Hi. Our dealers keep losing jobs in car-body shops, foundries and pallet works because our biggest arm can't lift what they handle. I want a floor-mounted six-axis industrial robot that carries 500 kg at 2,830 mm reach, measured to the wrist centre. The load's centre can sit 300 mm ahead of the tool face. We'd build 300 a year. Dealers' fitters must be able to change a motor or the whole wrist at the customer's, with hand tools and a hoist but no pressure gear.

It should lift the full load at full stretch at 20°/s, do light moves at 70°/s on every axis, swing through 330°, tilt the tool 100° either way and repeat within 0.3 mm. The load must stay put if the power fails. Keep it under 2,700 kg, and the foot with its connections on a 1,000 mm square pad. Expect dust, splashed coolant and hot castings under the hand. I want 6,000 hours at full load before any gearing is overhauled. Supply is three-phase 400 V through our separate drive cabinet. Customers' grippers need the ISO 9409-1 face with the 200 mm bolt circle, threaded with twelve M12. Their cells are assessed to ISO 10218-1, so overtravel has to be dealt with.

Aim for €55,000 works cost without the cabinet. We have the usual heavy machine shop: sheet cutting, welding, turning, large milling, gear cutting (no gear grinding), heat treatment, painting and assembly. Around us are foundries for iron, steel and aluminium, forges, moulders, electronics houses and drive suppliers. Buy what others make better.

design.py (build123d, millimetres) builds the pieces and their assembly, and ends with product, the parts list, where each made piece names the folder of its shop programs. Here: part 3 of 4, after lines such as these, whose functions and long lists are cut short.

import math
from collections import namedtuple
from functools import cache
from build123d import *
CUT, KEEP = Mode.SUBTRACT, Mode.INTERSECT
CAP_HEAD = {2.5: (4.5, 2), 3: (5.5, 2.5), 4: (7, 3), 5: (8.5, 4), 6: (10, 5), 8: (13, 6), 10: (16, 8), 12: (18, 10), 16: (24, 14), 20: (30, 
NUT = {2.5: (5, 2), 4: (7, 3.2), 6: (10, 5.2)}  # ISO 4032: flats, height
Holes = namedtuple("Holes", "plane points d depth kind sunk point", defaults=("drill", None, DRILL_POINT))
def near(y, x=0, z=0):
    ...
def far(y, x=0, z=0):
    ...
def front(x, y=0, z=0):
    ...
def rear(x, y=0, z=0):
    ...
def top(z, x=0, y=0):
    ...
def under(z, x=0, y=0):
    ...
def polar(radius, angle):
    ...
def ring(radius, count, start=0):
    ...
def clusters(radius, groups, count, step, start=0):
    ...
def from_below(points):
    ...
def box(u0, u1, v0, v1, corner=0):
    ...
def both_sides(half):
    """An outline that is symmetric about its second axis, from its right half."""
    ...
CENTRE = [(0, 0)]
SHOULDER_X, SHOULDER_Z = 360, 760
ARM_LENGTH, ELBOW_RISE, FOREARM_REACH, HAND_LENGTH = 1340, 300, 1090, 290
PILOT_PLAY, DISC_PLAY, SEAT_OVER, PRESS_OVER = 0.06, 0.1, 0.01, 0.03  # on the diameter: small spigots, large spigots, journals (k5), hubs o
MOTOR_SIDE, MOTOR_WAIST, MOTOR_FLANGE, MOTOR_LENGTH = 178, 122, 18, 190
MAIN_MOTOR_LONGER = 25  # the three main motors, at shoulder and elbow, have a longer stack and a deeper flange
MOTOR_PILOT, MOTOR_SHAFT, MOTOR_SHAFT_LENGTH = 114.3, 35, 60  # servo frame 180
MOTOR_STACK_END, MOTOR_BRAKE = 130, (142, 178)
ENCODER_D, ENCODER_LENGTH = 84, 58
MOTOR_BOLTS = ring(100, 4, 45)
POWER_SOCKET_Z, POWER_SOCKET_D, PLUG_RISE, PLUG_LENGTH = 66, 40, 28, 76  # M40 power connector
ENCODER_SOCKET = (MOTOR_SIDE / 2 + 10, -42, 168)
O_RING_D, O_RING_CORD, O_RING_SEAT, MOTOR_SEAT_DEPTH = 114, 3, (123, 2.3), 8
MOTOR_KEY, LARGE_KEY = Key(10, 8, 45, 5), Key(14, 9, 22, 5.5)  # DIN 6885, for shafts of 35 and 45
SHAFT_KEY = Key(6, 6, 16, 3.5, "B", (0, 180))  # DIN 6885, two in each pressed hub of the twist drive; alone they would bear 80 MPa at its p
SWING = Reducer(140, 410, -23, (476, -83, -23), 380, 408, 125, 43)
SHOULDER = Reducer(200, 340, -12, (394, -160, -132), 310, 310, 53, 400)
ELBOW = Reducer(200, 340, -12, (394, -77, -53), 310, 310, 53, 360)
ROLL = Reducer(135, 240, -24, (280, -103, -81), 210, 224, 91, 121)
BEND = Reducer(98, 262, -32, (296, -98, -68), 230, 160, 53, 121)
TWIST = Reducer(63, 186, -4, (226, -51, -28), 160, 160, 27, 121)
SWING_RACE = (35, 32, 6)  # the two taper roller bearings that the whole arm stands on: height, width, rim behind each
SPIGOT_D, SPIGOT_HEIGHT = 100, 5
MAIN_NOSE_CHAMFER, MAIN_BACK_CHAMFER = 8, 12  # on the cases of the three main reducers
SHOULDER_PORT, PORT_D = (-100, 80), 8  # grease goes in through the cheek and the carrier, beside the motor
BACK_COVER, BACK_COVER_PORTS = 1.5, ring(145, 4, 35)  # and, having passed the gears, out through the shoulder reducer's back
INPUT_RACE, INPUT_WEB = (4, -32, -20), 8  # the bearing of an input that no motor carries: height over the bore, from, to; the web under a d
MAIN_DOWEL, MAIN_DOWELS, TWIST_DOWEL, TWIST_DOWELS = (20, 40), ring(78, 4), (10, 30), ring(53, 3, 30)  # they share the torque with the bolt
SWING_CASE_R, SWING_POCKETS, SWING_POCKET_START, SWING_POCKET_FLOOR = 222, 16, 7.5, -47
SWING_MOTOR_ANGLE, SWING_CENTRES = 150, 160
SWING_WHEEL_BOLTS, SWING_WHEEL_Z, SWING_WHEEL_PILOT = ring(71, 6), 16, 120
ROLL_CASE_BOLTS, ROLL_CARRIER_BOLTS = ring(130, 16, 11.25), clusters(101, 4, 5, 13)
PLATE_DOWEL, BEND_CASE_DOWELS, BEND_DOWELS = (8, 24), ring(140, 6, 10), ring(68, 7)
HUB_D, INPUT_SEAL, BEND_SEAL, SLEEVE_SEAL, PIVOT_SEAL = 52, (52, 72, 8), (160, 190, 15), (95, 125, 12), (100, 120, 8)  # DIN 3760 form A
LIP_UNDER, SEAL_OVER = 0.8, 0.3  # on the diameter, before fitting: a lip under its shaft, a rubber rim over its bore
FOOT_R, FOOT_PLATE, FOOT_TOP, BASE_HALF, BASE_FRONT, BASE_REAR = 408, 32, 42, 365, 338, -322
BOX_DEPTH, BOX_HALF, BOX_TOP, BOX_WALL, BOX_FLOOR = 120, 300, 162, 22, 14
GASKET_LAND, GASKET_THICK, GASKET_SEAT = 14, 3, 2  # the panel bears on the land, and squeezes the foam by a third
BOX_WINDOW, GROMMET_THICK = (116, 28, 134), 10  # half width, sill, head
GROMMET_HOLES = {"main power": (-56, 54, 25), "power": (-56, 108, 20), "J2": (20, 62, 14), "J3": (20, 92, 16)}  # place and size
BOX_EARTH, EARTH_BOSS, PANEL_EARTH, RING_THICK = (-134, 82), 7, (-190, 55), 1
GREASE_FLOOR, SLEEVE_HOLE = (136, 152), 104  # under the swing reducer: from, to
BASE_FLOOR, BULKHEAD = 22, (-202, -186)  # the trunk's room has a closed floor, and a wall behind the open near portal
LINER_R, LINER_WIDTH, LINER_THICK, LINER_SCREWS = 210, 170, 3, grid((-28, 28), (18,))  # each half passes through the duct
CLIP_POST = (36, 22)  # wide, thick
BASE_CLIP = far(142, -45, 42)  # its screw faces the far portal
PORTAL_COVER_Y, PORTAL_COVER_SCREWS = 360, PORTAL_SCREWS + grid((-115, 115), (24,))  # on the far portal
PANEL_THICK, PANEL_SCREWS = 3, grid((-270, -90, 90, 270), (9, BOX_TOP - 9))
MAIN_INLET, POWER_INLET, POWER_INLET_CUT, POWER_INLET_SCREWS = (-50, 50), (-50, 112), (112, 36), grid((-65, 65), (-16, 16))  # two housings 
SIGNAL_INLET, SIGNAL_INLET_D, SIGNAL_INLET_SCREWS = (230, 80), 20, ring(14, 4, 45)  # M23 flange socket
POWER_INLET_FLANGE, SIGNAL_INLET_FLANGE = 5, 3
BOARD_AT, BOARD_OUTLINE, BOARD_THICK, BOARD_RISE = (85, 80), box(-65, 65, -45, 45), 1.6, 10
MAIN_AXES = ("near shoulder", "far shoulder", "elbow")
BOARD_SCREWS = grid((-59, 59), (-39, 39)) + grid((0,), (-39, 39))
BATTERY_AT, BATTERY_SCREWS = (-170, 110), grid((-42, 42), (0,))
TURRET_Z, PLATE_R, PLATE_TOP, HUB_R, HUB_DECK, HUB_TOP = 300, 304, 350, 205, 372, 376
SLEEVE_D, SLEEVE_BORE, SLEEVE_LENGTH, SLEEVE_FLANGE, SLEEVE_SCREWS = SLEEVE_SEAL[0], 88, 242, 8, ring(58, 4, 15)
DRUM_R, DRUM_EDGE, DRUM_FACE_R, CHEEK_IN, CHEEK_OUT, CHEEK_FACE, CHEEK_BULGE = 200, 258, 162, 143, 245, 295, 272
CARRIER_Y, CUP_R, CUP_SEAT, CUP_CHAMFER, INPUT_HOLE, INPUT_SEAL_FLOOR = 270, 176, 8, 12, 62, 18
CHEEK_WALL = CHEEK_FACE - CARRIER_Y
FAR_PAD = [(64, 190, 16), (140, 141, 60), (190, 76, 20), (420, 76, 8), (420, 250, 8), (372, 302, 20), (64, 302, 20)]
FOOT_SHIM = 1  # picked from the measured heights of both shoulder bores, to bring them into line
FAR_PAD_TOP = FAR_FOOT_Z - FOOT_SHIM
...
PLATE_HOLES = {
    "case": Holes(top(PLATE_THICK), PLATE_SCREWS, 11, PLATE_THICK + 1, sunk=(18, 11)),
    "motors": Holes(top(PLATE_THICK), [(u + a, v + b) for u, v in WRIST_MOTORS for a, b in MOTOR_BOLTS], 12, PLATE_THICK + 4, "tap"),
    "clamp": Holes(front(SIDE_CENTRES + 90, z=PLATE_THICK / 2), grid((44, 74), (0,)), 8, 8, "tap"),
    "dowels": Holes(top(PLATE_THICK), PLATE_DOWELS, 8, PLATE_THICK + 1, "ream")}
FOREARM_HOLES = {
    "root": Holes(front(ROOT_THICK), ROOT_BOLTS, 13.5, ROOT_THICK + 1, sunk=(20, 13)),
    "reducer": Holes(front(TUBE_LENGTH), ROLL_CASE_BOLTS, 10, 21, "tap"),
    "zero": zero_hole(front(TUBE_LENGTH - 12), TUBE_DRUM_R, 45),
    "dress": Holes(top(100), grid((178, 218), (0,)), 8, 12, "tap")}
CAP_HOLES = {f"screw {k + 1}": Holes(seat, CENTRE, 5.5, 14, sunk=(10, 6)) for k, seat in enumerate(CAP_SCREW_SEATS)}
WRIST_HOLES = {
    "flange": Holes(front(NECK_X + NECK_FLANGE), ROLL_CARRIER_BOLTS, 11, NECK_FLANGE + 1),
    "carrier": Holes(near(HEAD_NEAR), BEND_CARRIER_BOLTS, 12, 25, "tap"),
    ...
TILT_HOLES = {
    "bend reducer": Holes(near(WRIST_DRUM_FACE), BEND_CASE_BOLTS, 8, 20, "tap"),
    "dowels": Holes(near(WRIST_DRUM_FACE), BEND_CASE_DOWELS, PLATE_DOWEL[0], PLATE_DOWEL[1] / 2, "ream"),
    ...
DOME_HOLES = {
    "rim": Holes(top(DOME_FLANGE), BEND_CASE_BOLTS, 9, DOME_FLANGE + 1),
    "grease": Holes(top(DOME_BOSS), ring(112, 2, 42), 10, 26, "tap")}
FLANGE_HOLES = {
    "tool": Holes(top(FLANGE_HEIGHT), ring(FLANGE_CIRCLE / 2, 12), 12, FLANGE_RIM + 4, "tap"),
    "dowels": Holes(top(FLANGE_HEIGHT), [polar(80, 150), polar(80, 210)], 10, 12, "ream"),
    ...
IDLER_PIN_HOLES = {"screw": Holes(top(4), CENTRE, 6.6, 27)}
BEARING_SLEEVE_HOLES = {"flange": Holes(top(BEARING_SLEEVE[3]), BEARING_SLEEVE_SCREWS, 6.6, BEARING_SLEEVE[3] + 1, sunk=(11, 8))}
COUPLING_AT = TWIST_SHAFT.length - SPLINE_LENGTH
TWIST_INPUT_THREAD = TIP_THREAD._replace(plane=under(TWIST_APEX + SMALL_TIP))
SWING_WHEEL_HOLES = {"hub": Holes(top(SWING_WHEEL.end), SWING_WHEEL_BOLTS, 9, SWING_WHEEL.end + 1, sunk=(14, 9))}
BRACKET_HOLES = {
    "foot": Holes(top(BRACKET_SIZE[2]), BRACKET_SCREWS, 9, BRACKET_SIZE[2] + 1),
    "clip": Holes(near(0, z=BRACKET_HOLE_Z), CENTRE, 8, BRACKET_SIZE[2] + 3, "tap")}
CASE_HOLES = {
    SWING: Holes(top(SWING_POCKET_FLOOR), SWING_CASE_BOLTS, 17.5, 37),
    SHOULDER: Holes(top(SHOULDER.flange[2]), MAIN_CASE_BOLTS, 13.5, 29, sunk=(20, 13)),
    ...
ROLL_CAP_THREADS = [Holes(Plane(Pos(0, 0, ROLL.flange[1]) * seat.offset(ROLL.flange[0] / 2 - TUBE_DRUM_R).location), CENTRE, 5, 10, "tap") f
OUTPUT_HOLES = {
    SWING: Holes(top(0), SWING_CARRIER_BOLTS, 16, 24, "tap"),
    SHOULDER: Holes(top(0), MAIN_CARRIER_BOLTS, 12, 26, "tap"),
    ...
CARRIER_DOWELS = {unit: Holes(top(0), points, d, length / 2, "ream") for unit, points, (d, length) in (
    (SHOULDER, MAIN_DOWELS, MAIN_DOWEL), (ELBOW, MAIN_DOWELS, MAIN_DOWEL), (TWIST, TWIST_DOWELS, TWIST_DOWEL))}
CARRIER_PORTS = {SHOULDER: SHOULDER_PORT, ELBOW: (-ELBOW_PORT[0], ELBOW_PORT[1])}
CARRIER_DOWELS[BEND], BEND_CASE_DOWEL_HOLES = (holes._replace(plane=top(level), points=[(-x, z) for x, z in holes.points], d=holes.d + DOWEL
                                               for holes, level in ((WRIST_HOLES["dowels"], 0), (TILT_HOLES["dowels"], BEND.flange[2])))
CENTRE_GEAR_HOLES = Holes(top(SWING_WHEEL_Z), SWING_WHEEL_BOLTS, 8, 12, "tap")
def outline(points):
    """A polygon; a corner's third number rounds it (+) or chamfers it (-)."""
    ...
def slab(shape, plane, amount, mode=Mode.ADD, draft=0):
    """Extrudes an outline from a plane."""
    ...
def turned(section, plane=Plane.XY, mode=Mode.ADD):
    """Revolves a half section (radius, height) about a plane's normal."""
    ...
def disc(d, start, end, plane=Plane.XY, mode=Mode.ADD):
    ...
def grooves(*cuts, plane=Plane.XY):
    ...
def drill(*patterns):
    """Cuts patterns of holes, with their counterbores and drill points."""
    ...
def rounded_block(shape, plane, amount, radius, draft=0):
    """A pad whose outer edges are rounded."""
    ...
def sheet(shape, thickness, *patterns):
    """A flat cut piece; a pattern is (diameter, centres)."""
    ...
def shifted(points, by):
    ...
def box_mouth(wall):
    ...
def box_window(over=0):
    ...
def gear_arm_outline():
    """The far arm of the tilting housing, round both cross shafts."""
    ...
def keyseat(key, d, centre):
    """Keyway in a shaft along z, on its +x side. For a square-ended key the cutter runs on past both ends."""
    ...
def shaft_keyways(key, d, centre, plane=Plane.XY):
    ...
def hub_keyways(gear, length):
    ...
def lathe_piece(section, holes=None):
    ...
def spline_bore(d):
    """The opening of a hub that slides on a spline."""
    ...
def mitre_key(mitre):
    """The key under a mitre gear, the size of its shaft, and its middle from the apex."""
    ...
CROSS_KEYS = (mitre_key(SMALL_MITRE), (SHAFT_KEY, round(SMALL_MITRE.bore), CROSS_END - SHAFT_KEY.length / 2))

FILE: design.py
def make_floor_liner():
    """Half of the smooth floor that the trunk's slack turn slides on, notched for the clip's post."""
    post, (wide, thick) = BASE_CLIP.origin, CLIP_POST
    with BuildSketch() as liner:
        Circle(LINER_R)
        add(outline(box(-2 * LINER_R, 2 * LINER_R, 0.25, LINER_WIDTH)), mode=KEEP)
        add(outline(box(post.X - wide / 2 - 4, post.X + wide / 2 + 4, post.Y - thick - 4, LINER_R, 4)), mode=CUT)
    return sheet(liner.face(), LINER_THICK, (6.6, LINER_SCREWS))


def make_turret_cover():
    return sheet(TURRET_COVER, COVER_THICK, (4.5, TURRET_COVER_SCREWS))


def make_small_plate():
    return sheet(SMALL_PLATE, COVER_THICK, (6.6, SMALL_PLATE_SCREWS))


def make_teardrop_cover():
    shoulder = shifted([polar(TEARDROP_R, -22)], (0, TEARDROP_RISE))[0]
    with BuildSketch() as drop:
        with BuildLine():
            ThreePointArc(shoulder, (0, TEARDROP_RISE + TEARDROP_R), (-shoulder[0], shoulder[1]))
            RadiusArc(shoulder, (0, TEARDROP_TIP), 400)
            RadiusArc((0, TEARDROP_TIP), (-shoulder[0], shoulder[1]), 400)
        make_face()
        fillet(drop.vertices().sort_by(Axis.Y)[0], 10)
        add(outline(box(-54, 54, 150, 187, 6)))
    return sheet(drop.face(), TEARDROP_THICK, (9, TEARDROP_SCREWS), (42, DISH_PLUGS[:1]))


def make_gear_cover():
    return sheet(gear_arm_outline(), GEAR_COVER_THICK, (5.5, GEAR_COVER_SCREWS))


def make_socket_panel():
    with BuildSketch() as panel:
        add(outline(box(-BOX_HALF, BOX_HALF, 0, BOX_TOP, 8)))
        with Locations(MAIN_INLET, POWER_INLET):
            RectangleRounded(*POWER_INLET_CUT, 2, mode=CUT)
    medium = shifted(POWER_INLET_SCREWS, MAIN_INLET) + shifted(POWER_INLET_SCREWS, POWER_INLET) + shifted(BATTERY_SCREWS, BATTERY_AT)
    return sheet(panel.face(), PANEL_THICK, (6.6, [*PANEL_SCREWS, PANEL_EARTH]), (SIGNAL_INLET_D, [SIGNAL_INLET]),
                 (3, shifted(SIGNAL_INLET_SCREWS, SIGNAL_INLET)), (3.4, shifted(BOARD_SCREWS, BOARD_AT)), (4.5, medium))


def make_panel_gasket():
    with BuildPart() as gasket:
        slab(box_mouth(GASKET_LAND + 0.5), top(0), GASKET_THICK)
        slab(box_mouth(BOX_WALL), top(0), GASKET_THICK, CUT)
    return gasket.part


def make_duct_grommet():
    """Closes the box toward the base; each bundle is pushed in through a slit."""
    with BuildSketch() as foam:
        add(outline(box_window(1)))
        for u, v, d in GROMMET_HOLES.values():
            with Locations((u, v)):
                Circle(d / 2, mode=CUT)
            add(outline(box(u - 0.25, u + 0.25, v, BOX_TOP * (v > BOX_TOP / 2))), mode=CUT)
    return sheet(foam.face(), GROMMET_THICK)


def make_foot_shim():
    return sheet(FAR_PAD, FOOT_SHIM, (FOOT_HOLE, FAR_BOLTS + HEEL_BOLTS))


def make_encoder_board():
    return sheet(BOARD_OUTLINE, BOARD_THICK, (3.2, BOARD_SCREWS))


# ---------------------------------------------------------------- bought: servo motor (flange at z = 0, shaft toward -z)
def make_motor_stator(longer=0):
    half, waist, flange, end = MOTOR_SIDE / 2, MOTOR_WAIST / 2, MOTOR_FLANGE + longer, MOTOR_LENGTH + longer
    stack, back, (x, y, z) = MOTOR_STACK_END + longer, MOTOR_BRAKE[1] + longer, ENCODER_SOCKET
    with BuildPart() as frame:
        slab(box(-half, half, -half, half, 14), top(0), flange)
        slab(both_sides([(waist, -half, 3), (waist, -waist, 6), (half, -waist, 3), (half, waist, 3), (waist, waist, 6), (waist, half, 3)]), top(0), end)
        turned([(0, 0), ((MOTOR_PILOT - 0.03) / 2, 0), ((MOTOR_PILOT - 0.03) / 2, -6, -0.8), (0, -6)])
        disc(POWER_SOCKET_D, 0, 16, front(half, z=POWER_SOCKET_Z + longer))
        disc(16, -10, 0, front(x, y, z + longer))
        turned([(0, -6), (20.03, -6), (20.03, 16), (76, 16), (76, 24), (59, 24), (59, stack), (76, stack), (76, back), (20.03, back), (20.03, end), (0, end)], mode=CUT)
        drill(Holes(top(flange), MOTOR_BOLTS, 13.5, flange + 1))
    return frame.part


def make_motor_rotor(longer=0):
    stack, back, end = MOTOR_STACK_END + longer, MOTOR_BRAKE[1] + longer - 0.2, MOTOR_LENGTH + longer
    with BuildPart() as rotor:
        turned([(0, -MOTOR_SHAFT_LENGTH), (MOTOR_SHAFT / 2, -MOTOR_SHAFT_LENGTH, -1), (MOTOR_SHAFT / 2, -PINION_GAP), (20, -PINION_GAP), (20, 16.2), (26, 16.2), (26, 24), (58, 24),
                (58, stack), (26, stack), (26, back), (20, back), (20, end - 1), (6, end - 1), (6, end + 30), (0, end + 30)])
        extrude(keyseat(MOTOR_KEY, MOTOR_SHAFT, -35), MOTOR_KEY.height)
        drill(ROTOR_THREAD)
    return rotor.part


def make_motor_brake(longer=0):
    return lathe_piece(box(26.5, 76, MOTOR_BRAKE[0] + longer, MOTOR_BRAKE[1] + longer, -1))


def make_motor_encoder(longer=0):
    start, end = MOTOR_LENGTH + longer, MOTOR_LENGTH + longer + ENCODER_LENGTH
    with BuildPart() as encoder:
        turned([(6.2, start), (ENCODER_D / 2 + 4, start), (ENCODER_D / 2 + 4, start + 8, 2), (ENCODER_D / 2, start + 8),
                (ENCODER_D / 2 - 2, end, 5), (0, end), (0, end - 4), (35, end - 4), (35, end - 24), (6.2, end - 24)])
        for at in ring(ENCODER_D / 2 + 2, 2, 90):  # ears, each with the head of its screw
            turned([(0, 0), (8, 0), (8, 26, 1), (3.5, 26), (3.5, 29, 1), (0, 29)], top(start, *at))
    return encoder.part


def make_power_plug():
    """Angled motor plug; it sits on z = 0, and its cable leaves toward +x."""
    with BuildPart() as plug:
        turned([(0, -26), (25, -26, 20), (25, 34, 2), (19, 34), (19, 58), (23, 58, 1), (23, PLUG_LENGTH, 3), (0, PLUG_LENGTH)], front(0, z=PLUG_RISE))
        disc(46, 0, PLUG_RISE - 6)
        disc(POWER_SOCKET_D, 0, 16, mode=CUT)
    return plug.part


ROTOR_THREAD = Holes(under(-MOTOR_SHAFT_LENGTH), CENTRE, 8, 22, "tap")


# ---------------------------------------------------------------- bought: cycloidal reducers
def races(unit):
    """Inner and outer radius and width of a reducer's main bearings, and the height of each."""
    outer = unit.carrier_d / 2 + 0.5
    height, width, rim = SWING_RACE if unit is SWING else (round(unit.carrier_d / 18), *[round(unit.length / 8)] * 2)
    return outer - height, outer, width, (rim - unit.length, unit.case_top - rim - width - 4)


def reducer_case(unit):
    _, outer, width, (low, high) = races(unit)
    body, (flange, start, end) = (unit.case_d - DISC_PLAY) / 2, unit.flange
    back, nose = (MAIN_BACK_CHAMFER, MAIN_NOSE_CHAMFER) if unit in CARRIER_PORTS else (1, 0)
    with BuildPart() as case:
        turned([(outer, -unit.length), (body, -unit.length, -back), (body, unit.case_top, -nose), (outer, unit.case_top), (outer, high), (outer - 5, high), (outer - 5, low + width), (outer, low + width)])
        turned([(body, start), ((flange - DISC_PLAY) / 2, start, -1), ((flange - DISC_PLAY) / 2, end, -1), (body, end)])
        if unit is SHOULDER:
            add(Pos(0, 0, -unit.length - BACK_COVER) * sheet(Face(Wire.make_circle(body - back - 1)), BACK_COVER, (PORT_D, BACK_COVER_PORTS)))
        if unit is SWING:
            turned([(body, end), (226, end), (226, -3, -1), (unit.output_d / 2 + 0.5, -3), (unit.output_d / 2 + 0.5, end + 1), (body, end + 1)])
            for k in range(SWING_POCKETS):
                pocket = top(SWING_POCKET_FLOOR).rotated((0, 0, SWING_POCKET_START + 360 * k / SWING_POCKETS))
                slab(box(SWING_CASE_R - 14, 260, -20, 20, 12), pocket, -SWING_POCKET_FLOOR, CUT)
        drill(CASE_HOLES[unit], *{ROLL: ROLL_CAP_THREADS, BEND: [BEND_CASE_DOWEL_HOLES]}.get(unit, []))
    return case.part


def reducer_carrier(unit, spigot=0):
    inner, _, width, (low, high) = races(unit)
    bore, rim, waist = unit.bore / 2, unit.carrier_d / 2, inner - 0.03
    with BuildPart() as carrier:
        turned([(bore, -unit.length), (rim, -unit.length), (rim, low - 0.05), (waist, low - 0.05), (waist, high + width + 0.05), (rim, high + width + 0.05),
                (rim, unit.case_top + 2), (bore, unit.case_top + 2)])
        turned([(bore, unit.case_top + 2), ((unit.output_d - DISC_PLAY) / 2, unit.case_top + 2), ((unit.output_d - DISC_PLAY) / 2, 0, -0.8), (bore, 0)])
        if unit in CARRIER_PORTS:
            (u, v), middle = CARRIER_PORTS[unit], -unit.length / 2
            for side in (1, -1):  # grease passes from the output face to the discs, half round them, and out at the back
                disc(PORT_D, -side * PORT_D, -side * middle, top(middle, side * u, side * v), CUT)
                disc(PORT_D, 0, side * 30, rear(side * u, side * v, middle), CUT)
        else:
            turned(box(bore - 1, bore + INPUT_RACE[0] + 0.05, INPUT_RACE[1] - 0.05, INPUT_RACE[2] + 0.05), mode=CUT)
        if spigot:
            turned([(bore, 0), ((spigot - PILOT_PLAY) / 2, 0), ((spigot - PILOT_PLAY) / 2, SPIGOT_HEIGHT, -0.8), (bore, SPIGOT_HEIGHT)])
        drill(OUTPUT_HOLES[unit], *([CARRIER_DOWELS[unit]] if unit in CARRIER_DOWELS else []))
    return carrier.part


def main_bearing(unit):
    inner, outer, width, _ = races(unit)
    return lathe_piece(box(inner, outer, 0, width, -1))


def input_race(unit):
    turned(box(unit.bore / 2 - 2, unit.bore / 2 + INPUT_RACE[0], *INPUT_RACE[1:]))


def input_gear(unit, wall):
    """It sits on the motor's keyed shaft, held by a draw screw, and has no bearing of its own."""
    end, web = wall - PINION_GAP + unit.length - 1, PINION_HUB + INPUT_WEB
    with BuildPart() as gear:
        turned([(MOTOR_SHAFT / 2, 0, -0.5), (HUB_D / 2, 0, -1), (HUB_D / 2, web + 16), (18, web + 40), (18, end, -1), (10, end),
                (10, web), (4.5, web), (4.5, PINION_HUB), (MOTOR_SHAFT / 2, PINION_HUB)])
        hub_keyways(ROLL_PINION, PINION_HUB)
    return gear.part


def input_shaft(unit, mitre, apex, tip):
    """The keyed stub that carries a mitre gear; apex is the plane that the gear's sizes count from."""
    r, body, collar = journal(round(mitre.bore)), unit.bore / 2 - 0.05, mitre.end + SHIM[2]
    inside = max(apex.to_local_coords(Vector(0, 0, z)).Z for z in (0, -unit.length)) - 4
    with BuildPart() as shaft:
        turned([(0, tip), (r, tip, -0.5), (r, collar), (body, collar), (body, inside), (0, inside)], apex)
        shaft_keyways(*mitre_key(mitre), apex)
        input_race(unit)
        if unit is BEND:
            grooves(LARGE_MITRE_GROOVE, plane=apex)
        else:
            drill(TWIST_INPUT_THREAD)
    return shaft.part


def make_swing_centre_gear():
    bore, body, pilot = SLEEVE_D / 2 + 2, SWING.bore / 2 - 0.05, (SWING_WHEEL_PILOT - PILOT_PLAY) / 2
    with BuildPart() as gear:
        turned([(bore, -110), (body, -110), (body, SPIGOT_HEIGHT + 1), (80, SPIGOT_HEIGHT + 1), (80, SWING_WHEEL_Z), (pilot, SWING_WHEEL_Z),
                (pilot, SWING_WHEEL_Z + 12, -0.8), (bore, SWING_WHEEL_Z + 12)])
        input_race(SWING)
        drill(CENTRE_GEAR_HOLES)
    return gear.part


def make_roll_input():
    floor, body, bore = ROLL.flange[1] - 5 + SPLINE_FLOAT, ROLL.bore / 2 - 0.05, ROLL_SHAFT.tube[1] / 2
    d, deep = ROLL_SHAFT.nose
    with BuildPart() as sleeve:
        turned(box(bore, body, floor - deep, -2))
        slab(spline_bore(d), top(floor - deep), deep, CUT)
        input_race(ROLL)
    return sleeve.part


# ---------------------------------------------------------------- bought: standard parts
@cache
def cap_screw(d, length):
    head, key = CAP_HEAD[d]
    with BuildPart() as screw:
        turned([(0, -length), (d / 2, -length, -0.4), (d / 2, 0), (head / 2, 0), (head / 2, d, -d / 10), (0, d)])
        with BuildSketch(top(d)):
            RegularPolygon(key / 2, 6, major_radius=False)
        extrude(amount=-0.55 * d, mode=CUT)
    return screw.part


def hex_nut(d):
    flats, height = NUT[d]
    with BuildPart() as nut:
        with BuildSketch():
            RegularPolygon(flats / 2, 6, major_radius=False)
            Circle(d / 2, mode=CUT)
        extrude(amount=height)
    return nut.part


def make_circlip():
    (width, thickness, gap), outer = CIRCLIP, CIRCLIP_GROOVE[0] / 2
    with BuildPart() as circlip:
        with BuildSketch():
            Circle(outer)
            with Locations((0, -0.2 * width)):
                Circle(outer - 0.8 * width, mode=CUT)
            with Locations(*clusters(outer - 3.5, 1, 2, 34, -90)):  # lugs for the pliers
                Circle(2.9)
                Circle(1.25, mode=CUT)
            add(outline(box(-gap / 2, gap / 2, -outer, 0)), mode=CUT)
        extrude(amount=thickness)
    return circlip.part


def snap_ring(d):
    groove, height, thickness = SNAP_RINGS[d]
    with BuildPart() as snap:
        turned(box(groove / 2, groove / 2 + math.copysign(height, d - groove), 0, thickness))
        slab(box(-d, 0, -height, height), top(0), thickness, CUT)
    return snap.part


def make_grease_plug():
    with BuildPart() as plug:
        turned([(0, -10), (5, -10, -0.8), (5, 0), (0, 0)])
        with BuildSketch():
            RegularPolygon(2.5, 6, major_radius=False)
        extrude(amount=-5, mode=CUT)
    return plug.part


def plain_ring(bore, d, width):
    return lathe_piece(box(bore / 2, d / 2, 0, width, -0.3))


def bearing_ring(size, outer):
    """The inner ring carries the balls or rollers, which run in the track of the outer."""
    bore, d, width = BEARINGS[size]
    play, seated = (0.03, d / 2) if outer else (0, bore / 2)
    land, track = (bore / 2 + share * (d - bore) / 2 + play for share in (0.4, 0.7))
    low, high, end = width / 4 - play, 3 * width / 4 + play, width - CUP_SHORT * (outer and size in TAPER_BEARINGS)
    return lathe_piece([(seated, 0, -0.4), (land, 0), (land, low), (track, low), (track, high), (land, high), (land, end), (seated, end, -0.4)])


def lip_seal(bore, d, width):
    rim, r = (d + SEAL_OVER) / 2, bore / 2
    lip = r + min(3, (d - bore) / 6)
    return lathe_piece([(r + 0.5, 0), (rim, 0), (rim, width), (rim - 2, width), (rim - 2, 2), (lip, 2), (lip, width - 1), (r + 0.5, width - 1), (r - LIP_UNDER / 2, width - 2)])


def sealing_cap(d, width):
    rim = (d + SEAL_OVER) / 2
    return lathe_piece([(0, 0), (rim, 0), (rim, -width, -0.5), (rim - 2.5, -width), (rim - 2.5, -2), (0, -2)])


def dowel(d, length):
    return lathe_piece([(0, 0), (d / 2, 0, -d / 10), (d / 2, length, -d / 10), (0, length)])


def make_o_ring():
    with BuildPart() as o_ring:
        Torus((O_RING_D + O_RING_CORD) / 2 + 0.15, O_RING_CORD / 2)
    return o_ring.part


def parallel_key(size):
    with BuildPart() as key:
        if size.form == "A":
            extrude(keyseat(size, 2 * size.sunk, 0), size.height)
        else:
            slab(box(-size.width / 2, size.width / 2, -size.length / 2, size.length / 2), front(0), size.height)
    return key.part


def make_buffer(thick=BUFFER[2]):
    return rounded_block(box(-BUFFER[0] / 2, BUFFER[0] / 2, -BUFFER[1] / 2, BUFFER[1] / 2, 3), top(0), thick, 2)


def clip_centre(bundle):
    """Where the bundle runs, along y, through a P-clip whose screw is at the origin."""
    return Vector(bundle / 2 + CLIP_TAB, 0, bundle / 2 + CLIP_BAND + 3)


def p_clip(bundle):
    centre = clip_centre(bundle)
    with BuildPart() as clip:
        with BuildSketch(near(CLIP_WIDTH / 2)):
            add(outline([(-8, 0), (8, 0), (centre.X - bundle / 4, 10), (centre.X - bundle / 4, 15), (8, CLIP_BAND), (-8, CLIP_BAND)]))
            with Locations((centre.X, centre.Z)):
                Circle(bundle / 2 + CLIP_BAND)
                Circle(bundle / 2, mode=CUT)
        extrude(amount=CLIP_WIDTH)
        disc(8.4, 0, CLIP_BAND, mode=CUT)
    return clip.part


POWER_INLET_HOLES = Holes(top(PANEL_THICK + POWER_INLET_FLANGE), POWER_INLET_SCREWS, 4.5, POWER_INLET_FLANGE + 1)
SIGNAL_INLET_HOLES = Holes(top(PANEL_THICK + SIGNAL_INLET_FLANGE), SIGNAL_INLET_SCREWS, 2.7, SIGNAL_INLET_FLANGE + 1)
BATTERY_THREADS = Holes(top(0), BATTERY_SCREWS, 4, 8, "tap")
STANDOFF_THREAD = Holes(top(0), CENTRE, 3, BOARD_RISE, "tap")
INLET_DEPTH, BATTERY_DEPTH = 22, 24


def make_power_socket():
    wide, high = POWER_INLET_CUT[0] / 2 - 0.5, POWER_INLET_CUT[1] / 2 - 0.5
    with BuildPart() as socket:
        slab(box(-70, 70, -21.5, 21.5, 4), top(PANEL_THICK), POWER_INLET_FLANGE)
        slab(box(-60, 60, -21.5, 21.5, 4), top(PANEL_THICK), 28)
        slab(box(-wide, wide, -high, high, 3), top(-INLET_DEPTH), INLET_DEPTH + PANEL_THICK)
        slab(box(-wide, wide, -high, high, 3), top(PANEL_THICK + 12), 16, CUT)
        drill(POWER_INLET_HOLES)
    return socket.part


def make_signal_socket():
    with BuildPart() as socket:
        slab(box(-12.5, 12.5, -12.5, 12.5, 2), top(PANEL_THICK), SIGNAL_INLET_FLANGE)
        disc(SIGNAL_INLET_D - 0.4, -INLET_DEPTH, PANEL_THICK)
        disc(23, PANEL_THICK, 24)
        disc(19, 10, 24, mode=CUT)
        drill(SIGNAL_INLET_HOLES)
    return socket.part


def make_battery():
    with BuildPart() as pack:
        slab(box(-48, 48, -10, 10, 4), top(-8), 8)
        slab(box(-34, 34, -20, 20, 4), top(-BATTERY_DEPTH), BATTERY_DEPTH)
        drill(BATTERY_THREADS)
    return pack.part


def make_standoff():
    with BuildPart() as standoff:
        with BuildSketch():
            RegularPolygon(2.75, 6, major_radius=False)
            Circle(1.5, mode=CUT)
        extrude(amount=-BOARD_RISE)
    return standoff.part


# ---------------------------------------------------------------- where each copy sits, and the order of assembly
# Screws are set with anaerobic locker, which also seals the threads that open into grease: four in the rear gear case, two at the wrist's spur gears
# The joint faces of the grease rooms get flange sealant. Each room is filled through one plug and emptied through another
# The roll and twist reducers come sealed and greased.
# The dowel holes in the carriers of shoulder, elbow and twist are reamed at assembly, through the finished holes of the piece that lies on them
ARM = Pos(SHOULDER_X, 0, SHOULDER_Z)
UPPER = ARM * Pos(0, 0, ARM_LENGTH)
SHAFTS = UPPER * Pos(0, 0, ELBOW_RISE)
ROOT = SHAFTS * Pos(ROOT_X, 0, 0)
WRIST = SHAFTS * Pos(FOREARM_REACH, 0, 0)
FLOOR, BOX, TURRET = Pos(), Pos(BASE_REAR, 0, 0), Pos(0, 0, TURRET_Z)
PANEL = BOX * rear(-BOX_DEPTH).location
PLACES, BODIES, MOTORS, PLUGS, CLIPS = {}, {}, {}, {}, {}
SCREWS, JOINS, ORDER = set(), [], []


def on(frame, plane):
    return frame * plane.location


def point(frame, *at):
    return [round(v, 3) for v in (frame * Pos(*at)).position]


def way(frame, x=0, y=0, z=0):
    return [round(v, 5) for v in (frame * Pos(x, y, z)).position - frame.position]


def fit(piece, body, *places):
    """Notes copies of a piece on a body, and gives their names."""
    known = PLACES.setdefault(piece, [])
    names = [f"{piece}-{len(known) + k + 1}" for k in range(len(places))]
    known += places
    BODIES.setdefault(body, []).extend(names)
    return names

def put(names, frame, travel):
    """A step along a frame's z; a negative travel comes from below."""
    return {"put": names, "from": way(frame, z=math.copysign(1, travel)), "travel": abs(travel)}


def group(name, first, *steps):
    return {"group": name, "steps": [{"put": first}, *steps]}


def pressed(names, *others):
    JOINS.extend([name, other, "press"] for name in names for other in others)
    return names


def spots(frame, holes, lift=0):
    sunk = holes.sunk[1] if holes.sunk else 0
    return [on(frame, holes.plane) * Pos(u, v, lift - sunk) for u, v in holes.points]


def screws(body, frame, holes, size, grip=0):
    """Cap screws in a pattern of holes; grip is what they clamp above it."""
    SCREWS.add(size)
    return put(fit("Screw M{}x{}".format(*size), body, *spots(frame, holes, grip)), on(frame, holes.plane), size[1] + 5)


def from_behind(holes, wall):
    """The other mouths of holes through a wall."""
    return holes._replace(plane=-holes.plane.offset(-wall), points=from_below(holes.points))


def nuts(body, frame, holes, d, lift=0):
    return put(fit(f"Nut M{d}", body, *spots(frame, holes, lift)), on(frame, holes.plane), 20)


def grease_plugs(body, frame, holes):
    return put(fit("Grease plug", body, *spots(frame, holes)), on(frame, holes.plane), 20)


def bearing(size, place, inner, outer):
    """Both rings of a bearing; inner and outer are (body, the copy that the ring is pressed to)."""
    return [*pressed(fit(f"Bearing {size} inner", inner[0], place), inner[1]), *pressed(fit(f"Bearing {size} outer", outer[0], place), outer[1])]


def keys(body, shaft, size, d, centre, end=-1):
    """Each key comes over that end of its shaft, and drops into its keyway."""
    return [{"put": fit("Key" if size is SHAFT_KEY else "Large key", body, side * Pos(d / 2 - size.sunk, 0, centre)), "path": [way(side, x=size.sunk + 1.5), way(side, z=20 * end)]}
            for side in (shaft * Rot(0, 0, angle) for angle in size.angles)]


def snapped(body, frame, groove, travel=30):
    place = on(frame, top(groove.face) if groove.way > 0 else under(groove.face))
    return put(fit(f"Snap ring {groove.d}", body, place), place, travel)


def end_screw(body, face):
    """Washer and screw that hold a gear on the end of a shaft."""
    return [put(fit("Small end washer", body, face), face, 20), screws(body, face, Holes(top(0), CENTRE, 6, 0), (6, 16), SMALL_WASHER[2])]


def reducer(name, unit, place, case, carrier, driven=None, turn=0):
    return [*fit(f"{name} reducer case", case, place), *fit(f"{name} reducer carrier", carrier, place),
            *fit(f"{name} main bearing", case, *(place * Pos(0, 0, z) for z in races(unit)[3])),
            *(fit(f"{name} reducer input", driven, place * Rot(0, 0, turn)) if driven else [])]


def motor(name, body, place, plug_turn, gear, turn=0):
    """Steps that fit a motor with its O-ring, screws and plug. A main motor carries its reducer's input gear, and the others a pinion."""
    rotor, shaft, main = f"{name} rotor", place * Rot(0, 0, turn), name in MAIN_AXES
    kind, longer = ("Main motor", MAIN_MOTOR_LONGER) if main else ("Motor", 0)
    unit = [*fit(f"{kind} stator", body, place), *fit(f"{kind} rotor", rotor, shaft), *fit(f"{kind} brake", body, place), *fit(f"{kind} encoder", body, place)]
    sockets = place * Pos(0, 0, longer)
    plug, hub = on(sockets, front(MOTOR_SIDE / 2, z=POWER_SOCKET_Z)) * Rot(0, 0, plug_turn), on(shaft, under(-PINION_GAP))
    MOTORS[name], PLUGS[name] = (unit[:2], sockets), (fit("Power plug", body, plug), plug)
    washer = [] if main else [put(fit("End washer", rotor, hub * Pos(0, 0, PINION_HUB)), hub, 40)]
    return [put(fit("O-ring", body, place * Pos(0, 0, -O_RING_SEAT[1] / 2)), place, 20),
            group(f"{name} motor", unit, put(fit(gear, rotor, hub), hub, 60), *washer,
                  screws(rotor, hub, Holes(top(PINION_HUB), CENTRE, 8, 0), (8, 25), INPUT_WEB if main else END_WASHER[2])),
            put([f"@{name} motor"], place, 280 if main else 100), screws(body, place, Holes(top(0), MOTOR_BOLTS, 12, 0), (12, 65 if main else 35), MOTOR_FLANGE + longer),
            put(PLUGS[name][0], plug, 25)]


def carrier_joint(body, casting, frame, holes, wall, screw):
    """Dowels and bolts a casting to the carrier of a main reducer, and seals the way of its input."""
    land = on(frame, holes["carrier"].plane)
    return [put(pressed(fit("Carrier dowel", body, *spots(frame, holes["carrier dowels"], -wall - MAIN_DOWEL[1] / 2)), casting), land, 80),
            screws(body, frame, holes["carrier"], (12, screw)),
            put(pressed(fit("Input seal", body, on(land, under(INPUT_SEAL[2] - INPUT_SEAL_FLOOR))), casting), land, 30)]


def clip(name, body, place, bundle):
    copy = fit("Trunk clip" if bundle == TRUNK_CLIP else "Arm clip", body, place)
    CLIPS[name] = {"by": copy[0], "at": point(place, clip_centre(bundle)), "along": way(place, y=1), "after": copy[0]}
    return [put(copy, place, 20), screws(body, place, Holes(top(0), CENTRE, 8, 0), (8, 12), CLIP_BAND)]


def buffer(body, seat_of, place, piece="Buffer"):
    copy = fit(piece, body, place)
    JOINS.append([*copy, seat_of, "glue"])
    return put(copy, place, 20)


def stop_face(place, angle):
    """Where a buffer stands on a stop's radial face."""
    return place * Rot(0, 0, angle) * near(0, sum(STOP_R) / 2, STOP_THICK / 2).location


def stop(body, casting, place):
    block = fit("Stop block", body, place)
    return [put(pressed(fit("Carrier dowel", body, *spots(place, STOP_HOLES["dowels"], -MAIN_DOWEL[1] / 2)), casting), place, 30),
            put(block, place, 30), screws(body, place, STOP_HOLES["bolt"], (20, 45)),
            screws(body, place, STOP_HOLES["screw"], (10, 45)), buffer(body, *block, stop_face(place, STOP_ANGLES[0]))]


def shim_and_key(body, apex, mitre):
    shim = "Shim" if mitre is SMALL_MITRE else "Large shim"
    return [put(fit(shim, body, apex * Pos(0, 0, mitre.end)), apex, -35), *keys(body, apex, *mitre_key(mitre))]


def small_mitre(body, apex, shaft, travel):
    """Mitre gear, washer and screw on the keyed end of a shaft."""
    return [put(pressed(fit("Small mitre gear", body, apex), shaft), apex, -travel), *end_screw(body, on(apex, under(SMALL_MITRE.start)))]


def cross_drive(name, body, x, turn, gear):
    """A cross shaft in its bearing sleeve. A mitre gear below and a spur gear on top draw its two taper bearings together, against a shim."""
    apex = on(WRIST, far(0, x)) * Rot(0, 0, turn)
    seated, hub = on(WRIST, far(SLEEVE_SEAT, x)), apex * Pos(0, 0, CROSS_HUB_AT)
    sleeve, spindle = fit("Bearing sleeve", body, seated), fit("Cross shaft", name, apex)
    low, high = (bearing("32004", on(apex, plane), (name, *spindle), (body, *sleeve)) for plane in (under(CROSS_LOW), top(CROSS_HIGH)))
    return [group(name, sleeve, put(low, apex, -20), put(spindle, apex, 80), put(fit("Shim", name, on(apex, under(CROSS_HIGH))), apex, 40), put(high, apex, 40),
                  *shim_and_key(name, apex, SMALL_MITRE), *keys(name, apex, *CROSS_KEYS[1], 1),
                  *small_mitre(name, apex, *spindle, 25)),
            put([f"@{name}"], apex, 110), screws(body, seated, BEARING_SLEEVE_HOLES["flange"], (6, 20)),
            put(pressed(fit(gear, name, hub), *spindle), apex, 40), *end_screw(name, hub * Pos(0, 0, CROSS_WIDTH))]


def forearm_shaft(name, shaft, body, housing, mouth, *bench):
    """A long shaft goes in from behind with its bearing; a snap ring and a seal close the mouth of the housing round it, and its wheel slides on."""
    own, place, axis = f"{name.lower()} shaft", on(SHAFTS, front(shaft.plane)), on(SHAFTS, front(0))
    copy = fit(f"{name} shaft", own, place)
    return [group(own, copy, put(bearing(shaft.bearing, place * Pos(0, 0, shaft.race), (own, *copy), (body, housing)), place, -50), *bench),
            put([f"@{own}"], place, -shaft.length - 60), snapped(body, axis, race_groove(shaft), 60),
            put(pressed(fit(f"{name} shaft seal", body, on(axis, under(mouth + shaft.seal[2] + 1))), housing), place, -50),
            put(fit(f"{name} wheel", own, place), place, -100), snapped(own, place, wheel_groove(shaft))]


def swing_axis():
    wheel, bracket = TURRET * Rot(0, 0, SWING_MOTOR_ANGLE) * Pos(0, 0, SWING_WHEEL_Z), BRACKET_SEAT.location
    return [
        {"put": fit("Base", "base", FLOOR)},
        *(grease_plugs("base", FLOOR, BASE_HOLES[name]) for name in ("drain", "second drain")),
        *({"put": fit("Floor liner", "base", plane.location), "path": [[0, 0, 2 * LINER_THICK], [0, -side * LINER_WIDTH / 2, 0], [-560, 0, 0]]}
          for side, plane in ((1, top(BASE_FLOOR)), (-1, under(BASE_FLOOR + LINER_THICK)))),
        put(fit("Small end washer", "base", *spots(FLOOR, BASE_HOLES["liners"], LINER_THICK)), FLOOR, 20),
        screws("base", FLOOR, BASE_HOLES["liners"], (6, 16), LINER_THICK + SMALL_WASHER[2]),
        put(pressed(fit("Sleeve seal", "base", Pos(0, 0, GREASE_FLOOR[1] - SLEEVE_SEAL[2])), "Base-1"), FLOOR, 30),
        put(fit("Connector box", "base", BOX), PANEL, 60),
        screws("base", BOX, BOX_HOLES["base"], (10, 30)),
        *(screws("base", BOX, BOX_HOLES[name], (8, 12)) for name in ("roof", "ribs")),
        put(reducer("Swing", SWING, TURRET, "base", "turret", "swing gear", SWING_MOTOR_ANGLE), FLOOR, 100),
        screws("base", TURRET, CASE_HOLES[SWING], (16, 60)),
        put(fit("Swing wheel", "swing gear", wheel), FLOOR, 30),
        screws("swing gear", wheel, SWING_WHEEL_HOLES["hub"], (8, 20)),
        put(fit("Turret", "turret", FLOOR), FLOOR, 80),
        screws("turret", FLOOR, TURRET_HOLES["swing carrier"], (16, 90)),
        grease_plugs("turret", FLOOR, TURRET_HOLES["grease"]),
        put(fit("Cable sleeve", "turret", Pos(0, 0, HUB_TOP)), FLOOR, SLEEVE_LENGTH + 10),
        screws("turret", FLOOR, TURRET_HOLES["sleeve"], (6, 20), SLEEVE_FLANGE),
        *motor("swing", "turret", SWING_MOTOR_SEAT.location, 90, "Swing pinion", 180 / SWING_PINION.teeth),
        put(fit("Clip bracket", "turret", bracket), FLOOR, 30),
        screws("turret", bracket, BRACKET_HOLES["foot"], (8, 20)),
        buffer("turret", "Turret-1", stop_face(on(ARM, near(REAR_STOP_Y)), REAR_STOP)),
        put(fit("Turret cover", "turret", near(-CHEEK_OUT).location), NEAR_DRIVE.location, 30),
        screws("turret", FLOOR, TURRET_HOLES["cover"], (4, 10), COVER_THICK),
        put(fit("Small plate", "turret", near(-CHEEK_BULGE).location), NEAR_DRIVE.location, 30),
        screws("turret", FLOOR, TURRET_HOLES["plate"], (6, 12), COVER_THICK)]


def shoulder_axis():
    left, right, elbow, dish = NEAR_DRIVE.location, FAR_DRIVE.location, on(UPPER, ELBOW_DRIVE), on(UPPER, near(DISH_FLOOR))
    return [
        group("lower arm", fit("Lower arm", "lower arm", ARM),
              put(reducer("Shoulder", SHOULDER, left, "lower arm", "turret"), left, 40),
              screws("lower arm", left, CASE_HOLES[SHOULDER], (12, 35)),
              put(reducer("Shoulder", SHOULDER, right, "lower arm", "turret"), right, 40),
              screws("lower arm", right, CASE_HOLES[SHOULDER], (12, 35)),
              put(reducer("Elbow", ELBOW, elbow, "lower arm", "forearm"), elbow, 100),
              screws("lower arm", elbow, CASE_HOLES[ELBOW], (12, 35)),
              *stop("lower arm", "Lower arm-1", on(ARM, near(STOP_RAIL_Y))),
              buffer("lower arm", "Lower arm-1", stop_face(on(UPPER, near(ELBOW_REAR_STOP_Y)), ELBOW_REAR_STOP) * Pos(4, 0, 0), "Thin buffer"),
              put(pressed(fit("Core cap", "lower arm", dish * Pos(0, 0, -1)), "Lower arm-1"), dish, 30),
              grease_plugs("lower arm", ARM, ARM_HOLES["grease"]),
              *(grease_plugs("lower arm", ARM, from_behind(ARM_HOLES[name], FORK_WALL + PLUG_BOSS[1])) for name in ("near grease", "far grease")),
              put(fit("Teardrop cover", "lower arm", dish), dish, 120),
              screws("lower arm", ARM, ARM_HOLES["teardrop"], (8, 16), TEARDROP_THICK)),
        {"put": ["@lower arm"], "path": [[0, 190, 0], [0, 0, 500]]},
        # The arm stays in the crane's sling until the far foot is bolted. That comes last, so that it sets no strain into the main bearings.
        *carrier_joint("turret", "Turret-1", FLOOR, TURRET_HOLES, CHEEK_WALL, 45),
        put(fit("Foot shim", "turret", Pos(0, 0, FAR_PAD_TOP)), right, 240),
        put(fit("Far cheek", "turret", FLOOR), right, 220),
        *carrier_joint("turret", "Far cheek-1", FLOOR, FAR_CHEEK_HOLES, CHEEK_WALL, 45),
        screws("turret", FLOOR, FAR_CHEEK_HOLES["heel"], (20, 80)),
        {"put": screws("turret", FLOOR, TURRET_HOLES["far cheek"], (20, 100))["put"], "path": [[0, 0, -135], [250, 250, 0]]},
        *(grease_plugs("turret", FLOOR, holes["shoulder grease"]) for holes in (TURRET_HOLES, FAR_CHEEK_HOLES)),
        *motor("near shoulder", "turret", left * Pos(0, 0, CHEEK_WALL) * Rot(0, 0, 180), 0, "Shoulder reducer input"),
        *motor("far shoulder", "turret", right * Pos(0, 0, CHEEK_WALL), 180, "Shoulder reducer input")]


def elbow_axis():
    elbow = on(UPPER, ELBOW_DRIVE)
    return [
        put(fit("Elbow housing", "forearm", UPPER), elbow, 320),
        *carrier_joint("forearm", "Elbow housing-1", UPPER, ELBOW_HOLES, ELBOW_WALL, 65),
        *motor("elbow", "forearm", elbow * Pos(0, 0, ELBOW_WALL), 0, "Elbow reducer input"),
        *stop("forearm", "Elbow housing-1", on(UPPER, ELBOW_HOLES["stop bolt"].plane)),
        *(grease_plugs("forearm", UPPER, ELBOW_HOLES[name]) for name in ("plug", "grease inlet", "grease outlet"))]


def roll_axis():
    ahead, unit, cap = on(WRIST, front(0)), on(WRIST, front(NECK_X)), on(ROOT, front(TUBE_LENGTH))
    race = on(SHAFTS, rear(IDLER_BOSS, z=IDLER_CENTRES))
    pin, coupling = race * Pos(0, 0, BEARINGS["6005"][2]), on(SHAFTS, front(TWIST_PLANE + COUPLING_AT))
    cross_pin = on(coupling, front(-COUPLING_PIN[1] / 2, z=COUPLING_PIN_AT))
    return [
        *forearm_shaft("Roll", ROLL_SHAFT, "forearm", "Elbow housing-1", CASE_FLOOR),
        group("idler", fit("Idler", "idler", on(SHAFTS, front(ROLL_PLANE, z=IDLER_CENTRES)) * Rot(0, 0, 180 / IDLER.teeth)),
              put(bearing("6005", race, ("forearm", "Idler pin-1"), ("idler", "Idler-1")), race, 25),
              put(fit("Circlip", "idler", pin), race, 20),
              put(fit("Idler pin", "forearm", pin), race, 40)),
        put(["@idler"], race, 90),
        screws("forearm", pin, IDLER_PIN_HOLES["screw"], (6, 35)),
        put(fit("Forearm", "forearm", ROOT), ahead, 570),
        screws("forearm", ROOT, FOREARM_HOLES["root"], (12, 40)),
        put(reducer("Roll", ROLL, unit, "forearm", "wrist", "roll shaft"), ahead, 60),
        screws("forearm", unit, CASE_HOLES[ROLL], (10, 40)),
        put(fit("Roll cap", "forearm", cap), ahead, 120),
        *(screws("forearm", cap, holes, (5, 14)) for holes in CAP_HOLES.values()),
        *forearm_shaft("Bend", BEND_SHAFT, "roll shaft", "Roll shaft-1", ROLL_PLANE - ROLL_SHAFT.tail),
        *forearm_shaft("Twist", TWIST_SHAFT, "bend shaft", "Bend shaft-1", BEND_PLANE - BEND_SHAFT.tail,
                       put(fit("Spline coupling", "twist shaft", coupling), coupling, 30),
                       put(pressed(fit("Coupling pin", "twist shaft", cross_pin), "Spline coupling-1", "Twist shaft-1"), cross_pin, 30))]


def wrist_shafts():
    """The spindle goes into the quill, and the quill into the neck, from behind; their mitre gears go on inside the head."""
    apex = on(WRIST, rear(0)) * Rot(0, 0, 180)
    spindle, quill, neck = ("twist shaft", "Twist spindle-1"), ("bend shaft", "Bend quill-1"), ("wrist", "Wrist body-1")
    return [
        group("spindle", fit("Twist spindle", "twist shaft", apex),
              put(bearing("NKI25", on(apex, top(NEEDLE_RACE)), spindle, quill), apex, -80),
              put(bearing("3004", on(apex, top(SPINDLE_RACE)), spindle, quill), apex, 70),
              snapped("twist shaft", apex, SPINDLE_GROOVE, 50), *shim_and_key("twist shaft", apex, SMALL_MITRE)),
        group("quill", fit("Bend quill", "bend shaft", apex),
              put(bearing("32910", on(apex, top(LARGE_RACE)), quill, neck), apex, -50),
              put(bearing("32912", on(apex, under(QUILL_RACE + BEARINGS["32912"][2])), quill, neck), apex, 40),
              put(["@spindle"], apex, 190), snapped("bend shaft", apex, QUILL_GROOVE, 50),
              put(pressed(fit("Spindle seal", "bend shaft", on(apex, under(SPINDLE_SEAL_AT))), "Bend quill-1"), apex, 50),
              *shim_and_key("bend shaft", apex, LARGE_MITRE)),
        put(["@quill"], apex, 240),
        put(fit("Quill shim", "wrist", on(apex, under(NECK_GROOVE.face))), apex, 80), snapped("wrist", apex, NECK_GROOVE, 80),
        put(pressed(fit("Quill seal", "wrist", on(apex, under(QUILL_END))), "Wrist body-1"), apex, 70),
        {"put": pressed(fit("Large mitre gear", "bend shaft", apex), "Bend quill-1"), "path": [[48, 0, 0], [0, -130, 0]]},
        snapped("bend shaft", apex, LARGE_MITRE_GROOVE, 130),
        *small_mitre("twist shaft", apex, "Twist spindle-1", 130)]


def hand():
    ahead, aside, bend, twist = on(WRIST, front(0)), on(WRIST, far(0)), on(WRIST, far(HEAD_NEAR)), on(WRIST, front(HAND_LENGTH - FLANGE_HEIGHT))
    dome = on(WRIST, near(HEAD_NEAR - BEND.length))
    first = 180 / SMALL_MITRE.teeth  # turns that bring the teeth into mesh
    second = (180 - first * CROSS_WHEEL.teeth) / CROSS_PINION.teeth
    large, small = on(aside * Rot(0, 0, 180 / LARGE_MITRE.teeth), under(0)), on(WRIST, front(CROSS_CENTRES)) * Rot(0, 0, first - second)
    return [
        put(pressed(fit("Head cap", "wrist", on(WRIST, front(HEAD_CAP_FACE[1] - 1))), "Wrist body-1"), ahead, 30),
        *(grease_plugs("wrist", WRIST, holes) for name, holes in WRIST_HOLES.items() if "grease" in name),
        {"put": fit("Tilting housing", "hand", WRIST), "path": [[0, 5, 0], [260, 0, 0]]},
        *(grease_plugs("hand", WRIST, holes) for name, holes in TILT_HOLES.items() if "grease" in name),
        put(pressed(fit("Pivot seal", "hand", on(WRIST, far(FORK_FAR + 0.5))), "Tilting housing-1"), aside, 50),
        put(bearing("6820", on(WRIST, near(FORK_FLOOR)), ("wrist", "Bearing sleeve-1"), ("hand", "Tilting housing-1")), aside, 40),
        *cross_drive("first cross shaft", "wrist", 0, first, "Cross wheel"),
        *cross_drive("second cross shaft", "hand", CROSS_CENTRES, second, "Cross pinion"),
        put(fit("Gear cover", "hand", on(WRIST, near(FORK_FACE + GEAR_COVER_THICK))), aside, 20),
        screws("hand", WRIST, TILT_HOLES["cover"], (5, 14), GEAR_COVER_THICK),
        put(pressed(fit("Bend seal", "hand", on(WRIST, near(WRIST_DRUM_FLOOR + BEND_SEAL[2]))), "Tilting housing-1"), aside, -60),
        group("bend reducer", reducer("Bend", BEND, bend, "hand", "wrist", "bend input", 180 / LARGE_MITRE.teeth),
              *shim_and_key("bend input", large, LARGE_MITRE),
              put(pressed(fit("Large mitre gear", "bend input", large), "Bend reducer input-1"), large, -40), snapped("bend input", large, LARGE_MITRE_GROOVE)),
        put(pressed(fit("Flange dowel", "wrist", *spots(WRIST, WRIST_HOLES["dowels"], -TWIST_DOWEL[1] / 2)), "Wrist body-1"), aside, -90),
        put(pressed(fit("Plate dowel", "hand", *spots(WRIST, TILT_HOLES["dowels"], -PLATE_DOWEL[1] / 2)), "Tilting housing-1"), aside, -20),
        put(["@bend reducer"], aside, -120),
        screws("wrist", bend, OUTPUT_HOLES[BEND], (12, 120)),
        put(fit("Wrist cover", "hand", dome), dome, 30),
        put(fit("Washer M8", "hand", *spots(dome, DOME_HOLES["rim"])), dome, 20),
        screws("hand", dome, DOME_HOLES["rim"], (8, 60), DOME_WASHER[2]),
        grease_plugs("hand", dome, DOME_HOLES["grease"]),
        group("twist reducer", reducer("Twist", TWIST, twist, "hand", "flange", "twist input", first - second),
              *shim_and_key("twist input", small, SMALL_MITRE), *small_mitre("twist input", small, "Twist reducer input-1", 40)),
        put(["@twist reducer"], ahead, 70),
        screws("hand", twist, CASE_HOLES[TWIST], (8, 35)),
        put(fit("Tool flange", "flange", twist), ahead, 20),
        put(pressed(fit("Flange dowel", "flange", *spots(twist, CARRIER_DOWELS[TWIST], -TWIST_DOWEL[1] / 2)), "Tool flange-1"), ahead, 55),
        screws("flange", twist, FLANGE_HOLES["carrier"], (8, 25)),
        put(pressed(fit("Flange cap", "flange", on(twist, FLANGE_HOLES["carrier"].plane.offset(-1))), "Tool flange-1"), ahead, 30)]


def wrist():
    """It is built on the bench, slides onto the splines of the two inner shafts, and comes off again with its flange screws."""
    return [group("wrist", fit("Wrist body", "wrist", WRIST), *wrist_shafts(), *hand()), put(["@wrist"], on(WRIST, front(0)), 100),
            *({"put": [screw], "path": [[45, 0, 0], [0, y, z]]} for screw, (y, z) in zip(screws("wrist", WRIST, WRIST_HOLES["flange"], (10, 40))["put"], ROLL_CARRIER_BOLTS))]


def wrist_motors():
    plate = on(SHAFTS, rear(CASE_REAR))
    roll, bend, twist = (plate * Pos(u, v, PLATE_THICK) for u, v in WRIST_MOTORS)
    return [
        put(pressed(fit("Plate dowel", "forearm", *spots(UPPER, ELBOW_HOLES["dowels"], -11)), "Elbow housing-1"), plate, 20),
        put(fit("Motor plate", "forearm", plate), plate, 30),
        screws("forearm", plate, PLATE_HOLES["case"], (10, 30)),
        *motor("roll", "forearm", roll, 90, "Roll pinion"),
        *motor("bend", "forearm", bend, 90, "Bend pinion", 180 / BEND_PINION.teeth),
        *motor("twist", "forearm", twist * Rot(0, 0, 180), 90, "Twist pinion", 180 / TWIST_PINION.teeth)]


def harness_clips():
    """The clips are closed round the harness once it is laid; every screw is reached from outside."""
    portal = far(PORTAL_COVER_Y).location
    return [
        *clip("base", "base", BASE_CLIP.location * Rot(0, 0, 90), TRUNK_CLIP),
        put(fit("Portal cover", "base", portal), portal, 20),
        screws("base", FLOOR, BASE_HOLES["far portal"], (6, 12), COVER_THICK),
        *clip("turret", "turret", on(BRACKET_SEAT.location, BRACKET_HOLES["clip"].plane), TRUNK_CLIP),
        *clip("arm inside", "lower arm", on(ARM, ARM_HOLES["inner clip"].plane), ARM_CLIP),
        *clip("arm outside", "lower arm", on(ARM, ARM_HOLES["outer clip"].plane) * Rot(0, 0, -20), ARM_CLIP),
        *clip("elbow loop", "forearm", on(UPPER, ELBOW_CLIP_SEATS[0]) * Rot(0, 0, 90), ARM_CLIP),
        *clip("elbow", "forearm", on(UPPER, ELBOW_CLIP_SEATS[1]) * Rot(0, 0, 180), ARM_CLIP),
        put(fit("Earth screw", "lower arm", *spots(ARM, ARM_HOLES["earth"], RING_THICK)), on(ARM, far(0)), 20)]


def socket_panel():
    def socket(piece, at, holes, size):
        place = PANEL * Pos(*at)
        return put(fit(piece, "base", place), PANEL, 40), screws("base", place, holes, size), nuts("base", place, from_behind(holes, holes.plane.origin.Z), size[0])
    stud = Holes(top(PANEL_THICK), [PANEL_EARTH], 6, 0)
    board, posts = PANEL * Pos(*BOARD_AT, -BOARD_RISE) * Rot(0, 180, 0), Holes(top(0), BOARD_SCREWS, 3, 0)
    return [
        put(pressed(fit("Duct grommet", "base", on(BOX, rear(-2))), "Connector box-1"), PANEL, 130),
        put(fit("Panel gasket", "base", PANEL * Pos(0, 0, -GASKET_SEAT)), PANEL, 20),
        put(fit("Earth screw", "base", *spots(BOX, BOX_HOLES["earth"], RING_THICK)), PANEL, 20),
        group("panel", fit("Socket panel", "base", PANEL),
              *socket("Main power socket", MAIN_INLET, POWER_INLET_HOLES, (4, 12)),
              *socket("Power socket", POWER_INLET, POWER_INLET_HOLES, (4, 12)),
              *socket("Signal socket", SIGNAL_INLET, SIGNAL_INLET_HOLES, (2.5, 10)),
              screws("base", PANEL, stud, (6, 16)),
              *(nuts("base", PANEL, from_behind(stud, PANEL_THICK), 6, lift) for lift in (0, NUT[6][1] + RING_THICK)),
              put(fit("Battery", "base", PANEL * Pos(*BATTERY_AT)), PANEL, -40),
              screws("base", PANEL * Pos(*BATTERY_AT), BATTERY_THREADS, (4, 10), PANEL_THICK),
              put(fit("Standoff", "base", *spots(PANEL * Pos(*BOARD_AT), posts)), PANEL, -15),
              screws("base", PANEL * Pos(*BOARD_AT), posts, (3, 8), PANEL_THICK),
              put(fit("Encoder board", "base", board), board, 20),
              screws("base", board, posts, (3, 6), BOARD_THICK)),
        put(["@panel"], PANEL, 50),
        screws("base", BOX, BOX_HOLES["panel"], (6, 12), PANEL_THICK)]


for stage in (swing_axis, shoulder_axis, elbow_axis, roll_axis, wrist, wrist_motors, harness_clips, socket_panel):
    ORDER += stage()

# ---------------------------------------------------------------- wiring
# The controller stands in its own cabinet and reaches the arm through the three sockets of the connector box.
#   Motor phases: seven servo amplifiers, 400 V, and one sleeved branch to each motor plug: shoulder and elbow by the main power socket, the rest by
#     the power socket. Their limits, without end and for three seconds, keep each reducer within its allowed torque: swing 28 and 70 A,
#     shoulder 42 and 52 A, elbow 42 and 83 A, roll and bend 15 and 34 A, twist 11 and 26 A.
#   Earth: as thick as the phases, from their socket to each motor's frame; 10 mm2 to screws in the box and the lower arm and to a stud on the panel.
#   Brakes: 24 V, 1.2 A each, switched by the cabinet's safety relays, by the power socket and the same branches; without current they hold.
#   Encoders: 5 V, 0.9 A in all, by the signal socket, the board's 2 A fuse and one screened cable each, with an RS-485 pair.
#   Screens: each drain wire has a pin at both ends; the board joins them to the earthed panel, and to the controller by the socket's last pin.
#   Turn counters: 3.6 V from the battery, through the board's diode, in the encoder cables.
ENCODER_CORES = [("red", 0.13), ("black", 0.13), ("blue", 0.02), ("white", 0.02), ("orange", 0.001), ("grey", 0)]


def motor_wires(name):
    size, amps = (16, 42) if name in MAIN_AXES else (10, 28) if name == "swing" else (4, 15)
    return [("{}_U", size, "brown", amps), ("{}_V", size, "black", amps), ("{}_W", size, "grey", amps), ("PE", size, "green-yellow", 0),
            ("{}_BRAKE", 0.5, "red", 1.2), ("{}_BRAKE_0V", 0.5, "blue", 1.2)]


def lead(start, length, *rest):
    """A run: its first hold, its free length, the points that it is led through, and where it ends."""
    return [start, length, *(list(stop) if isinstance(stop, tuple) else stop for stop in rest)]


def sleeved(*run):
    return {"via": lead(*run), "cover": "grey sleeve"}
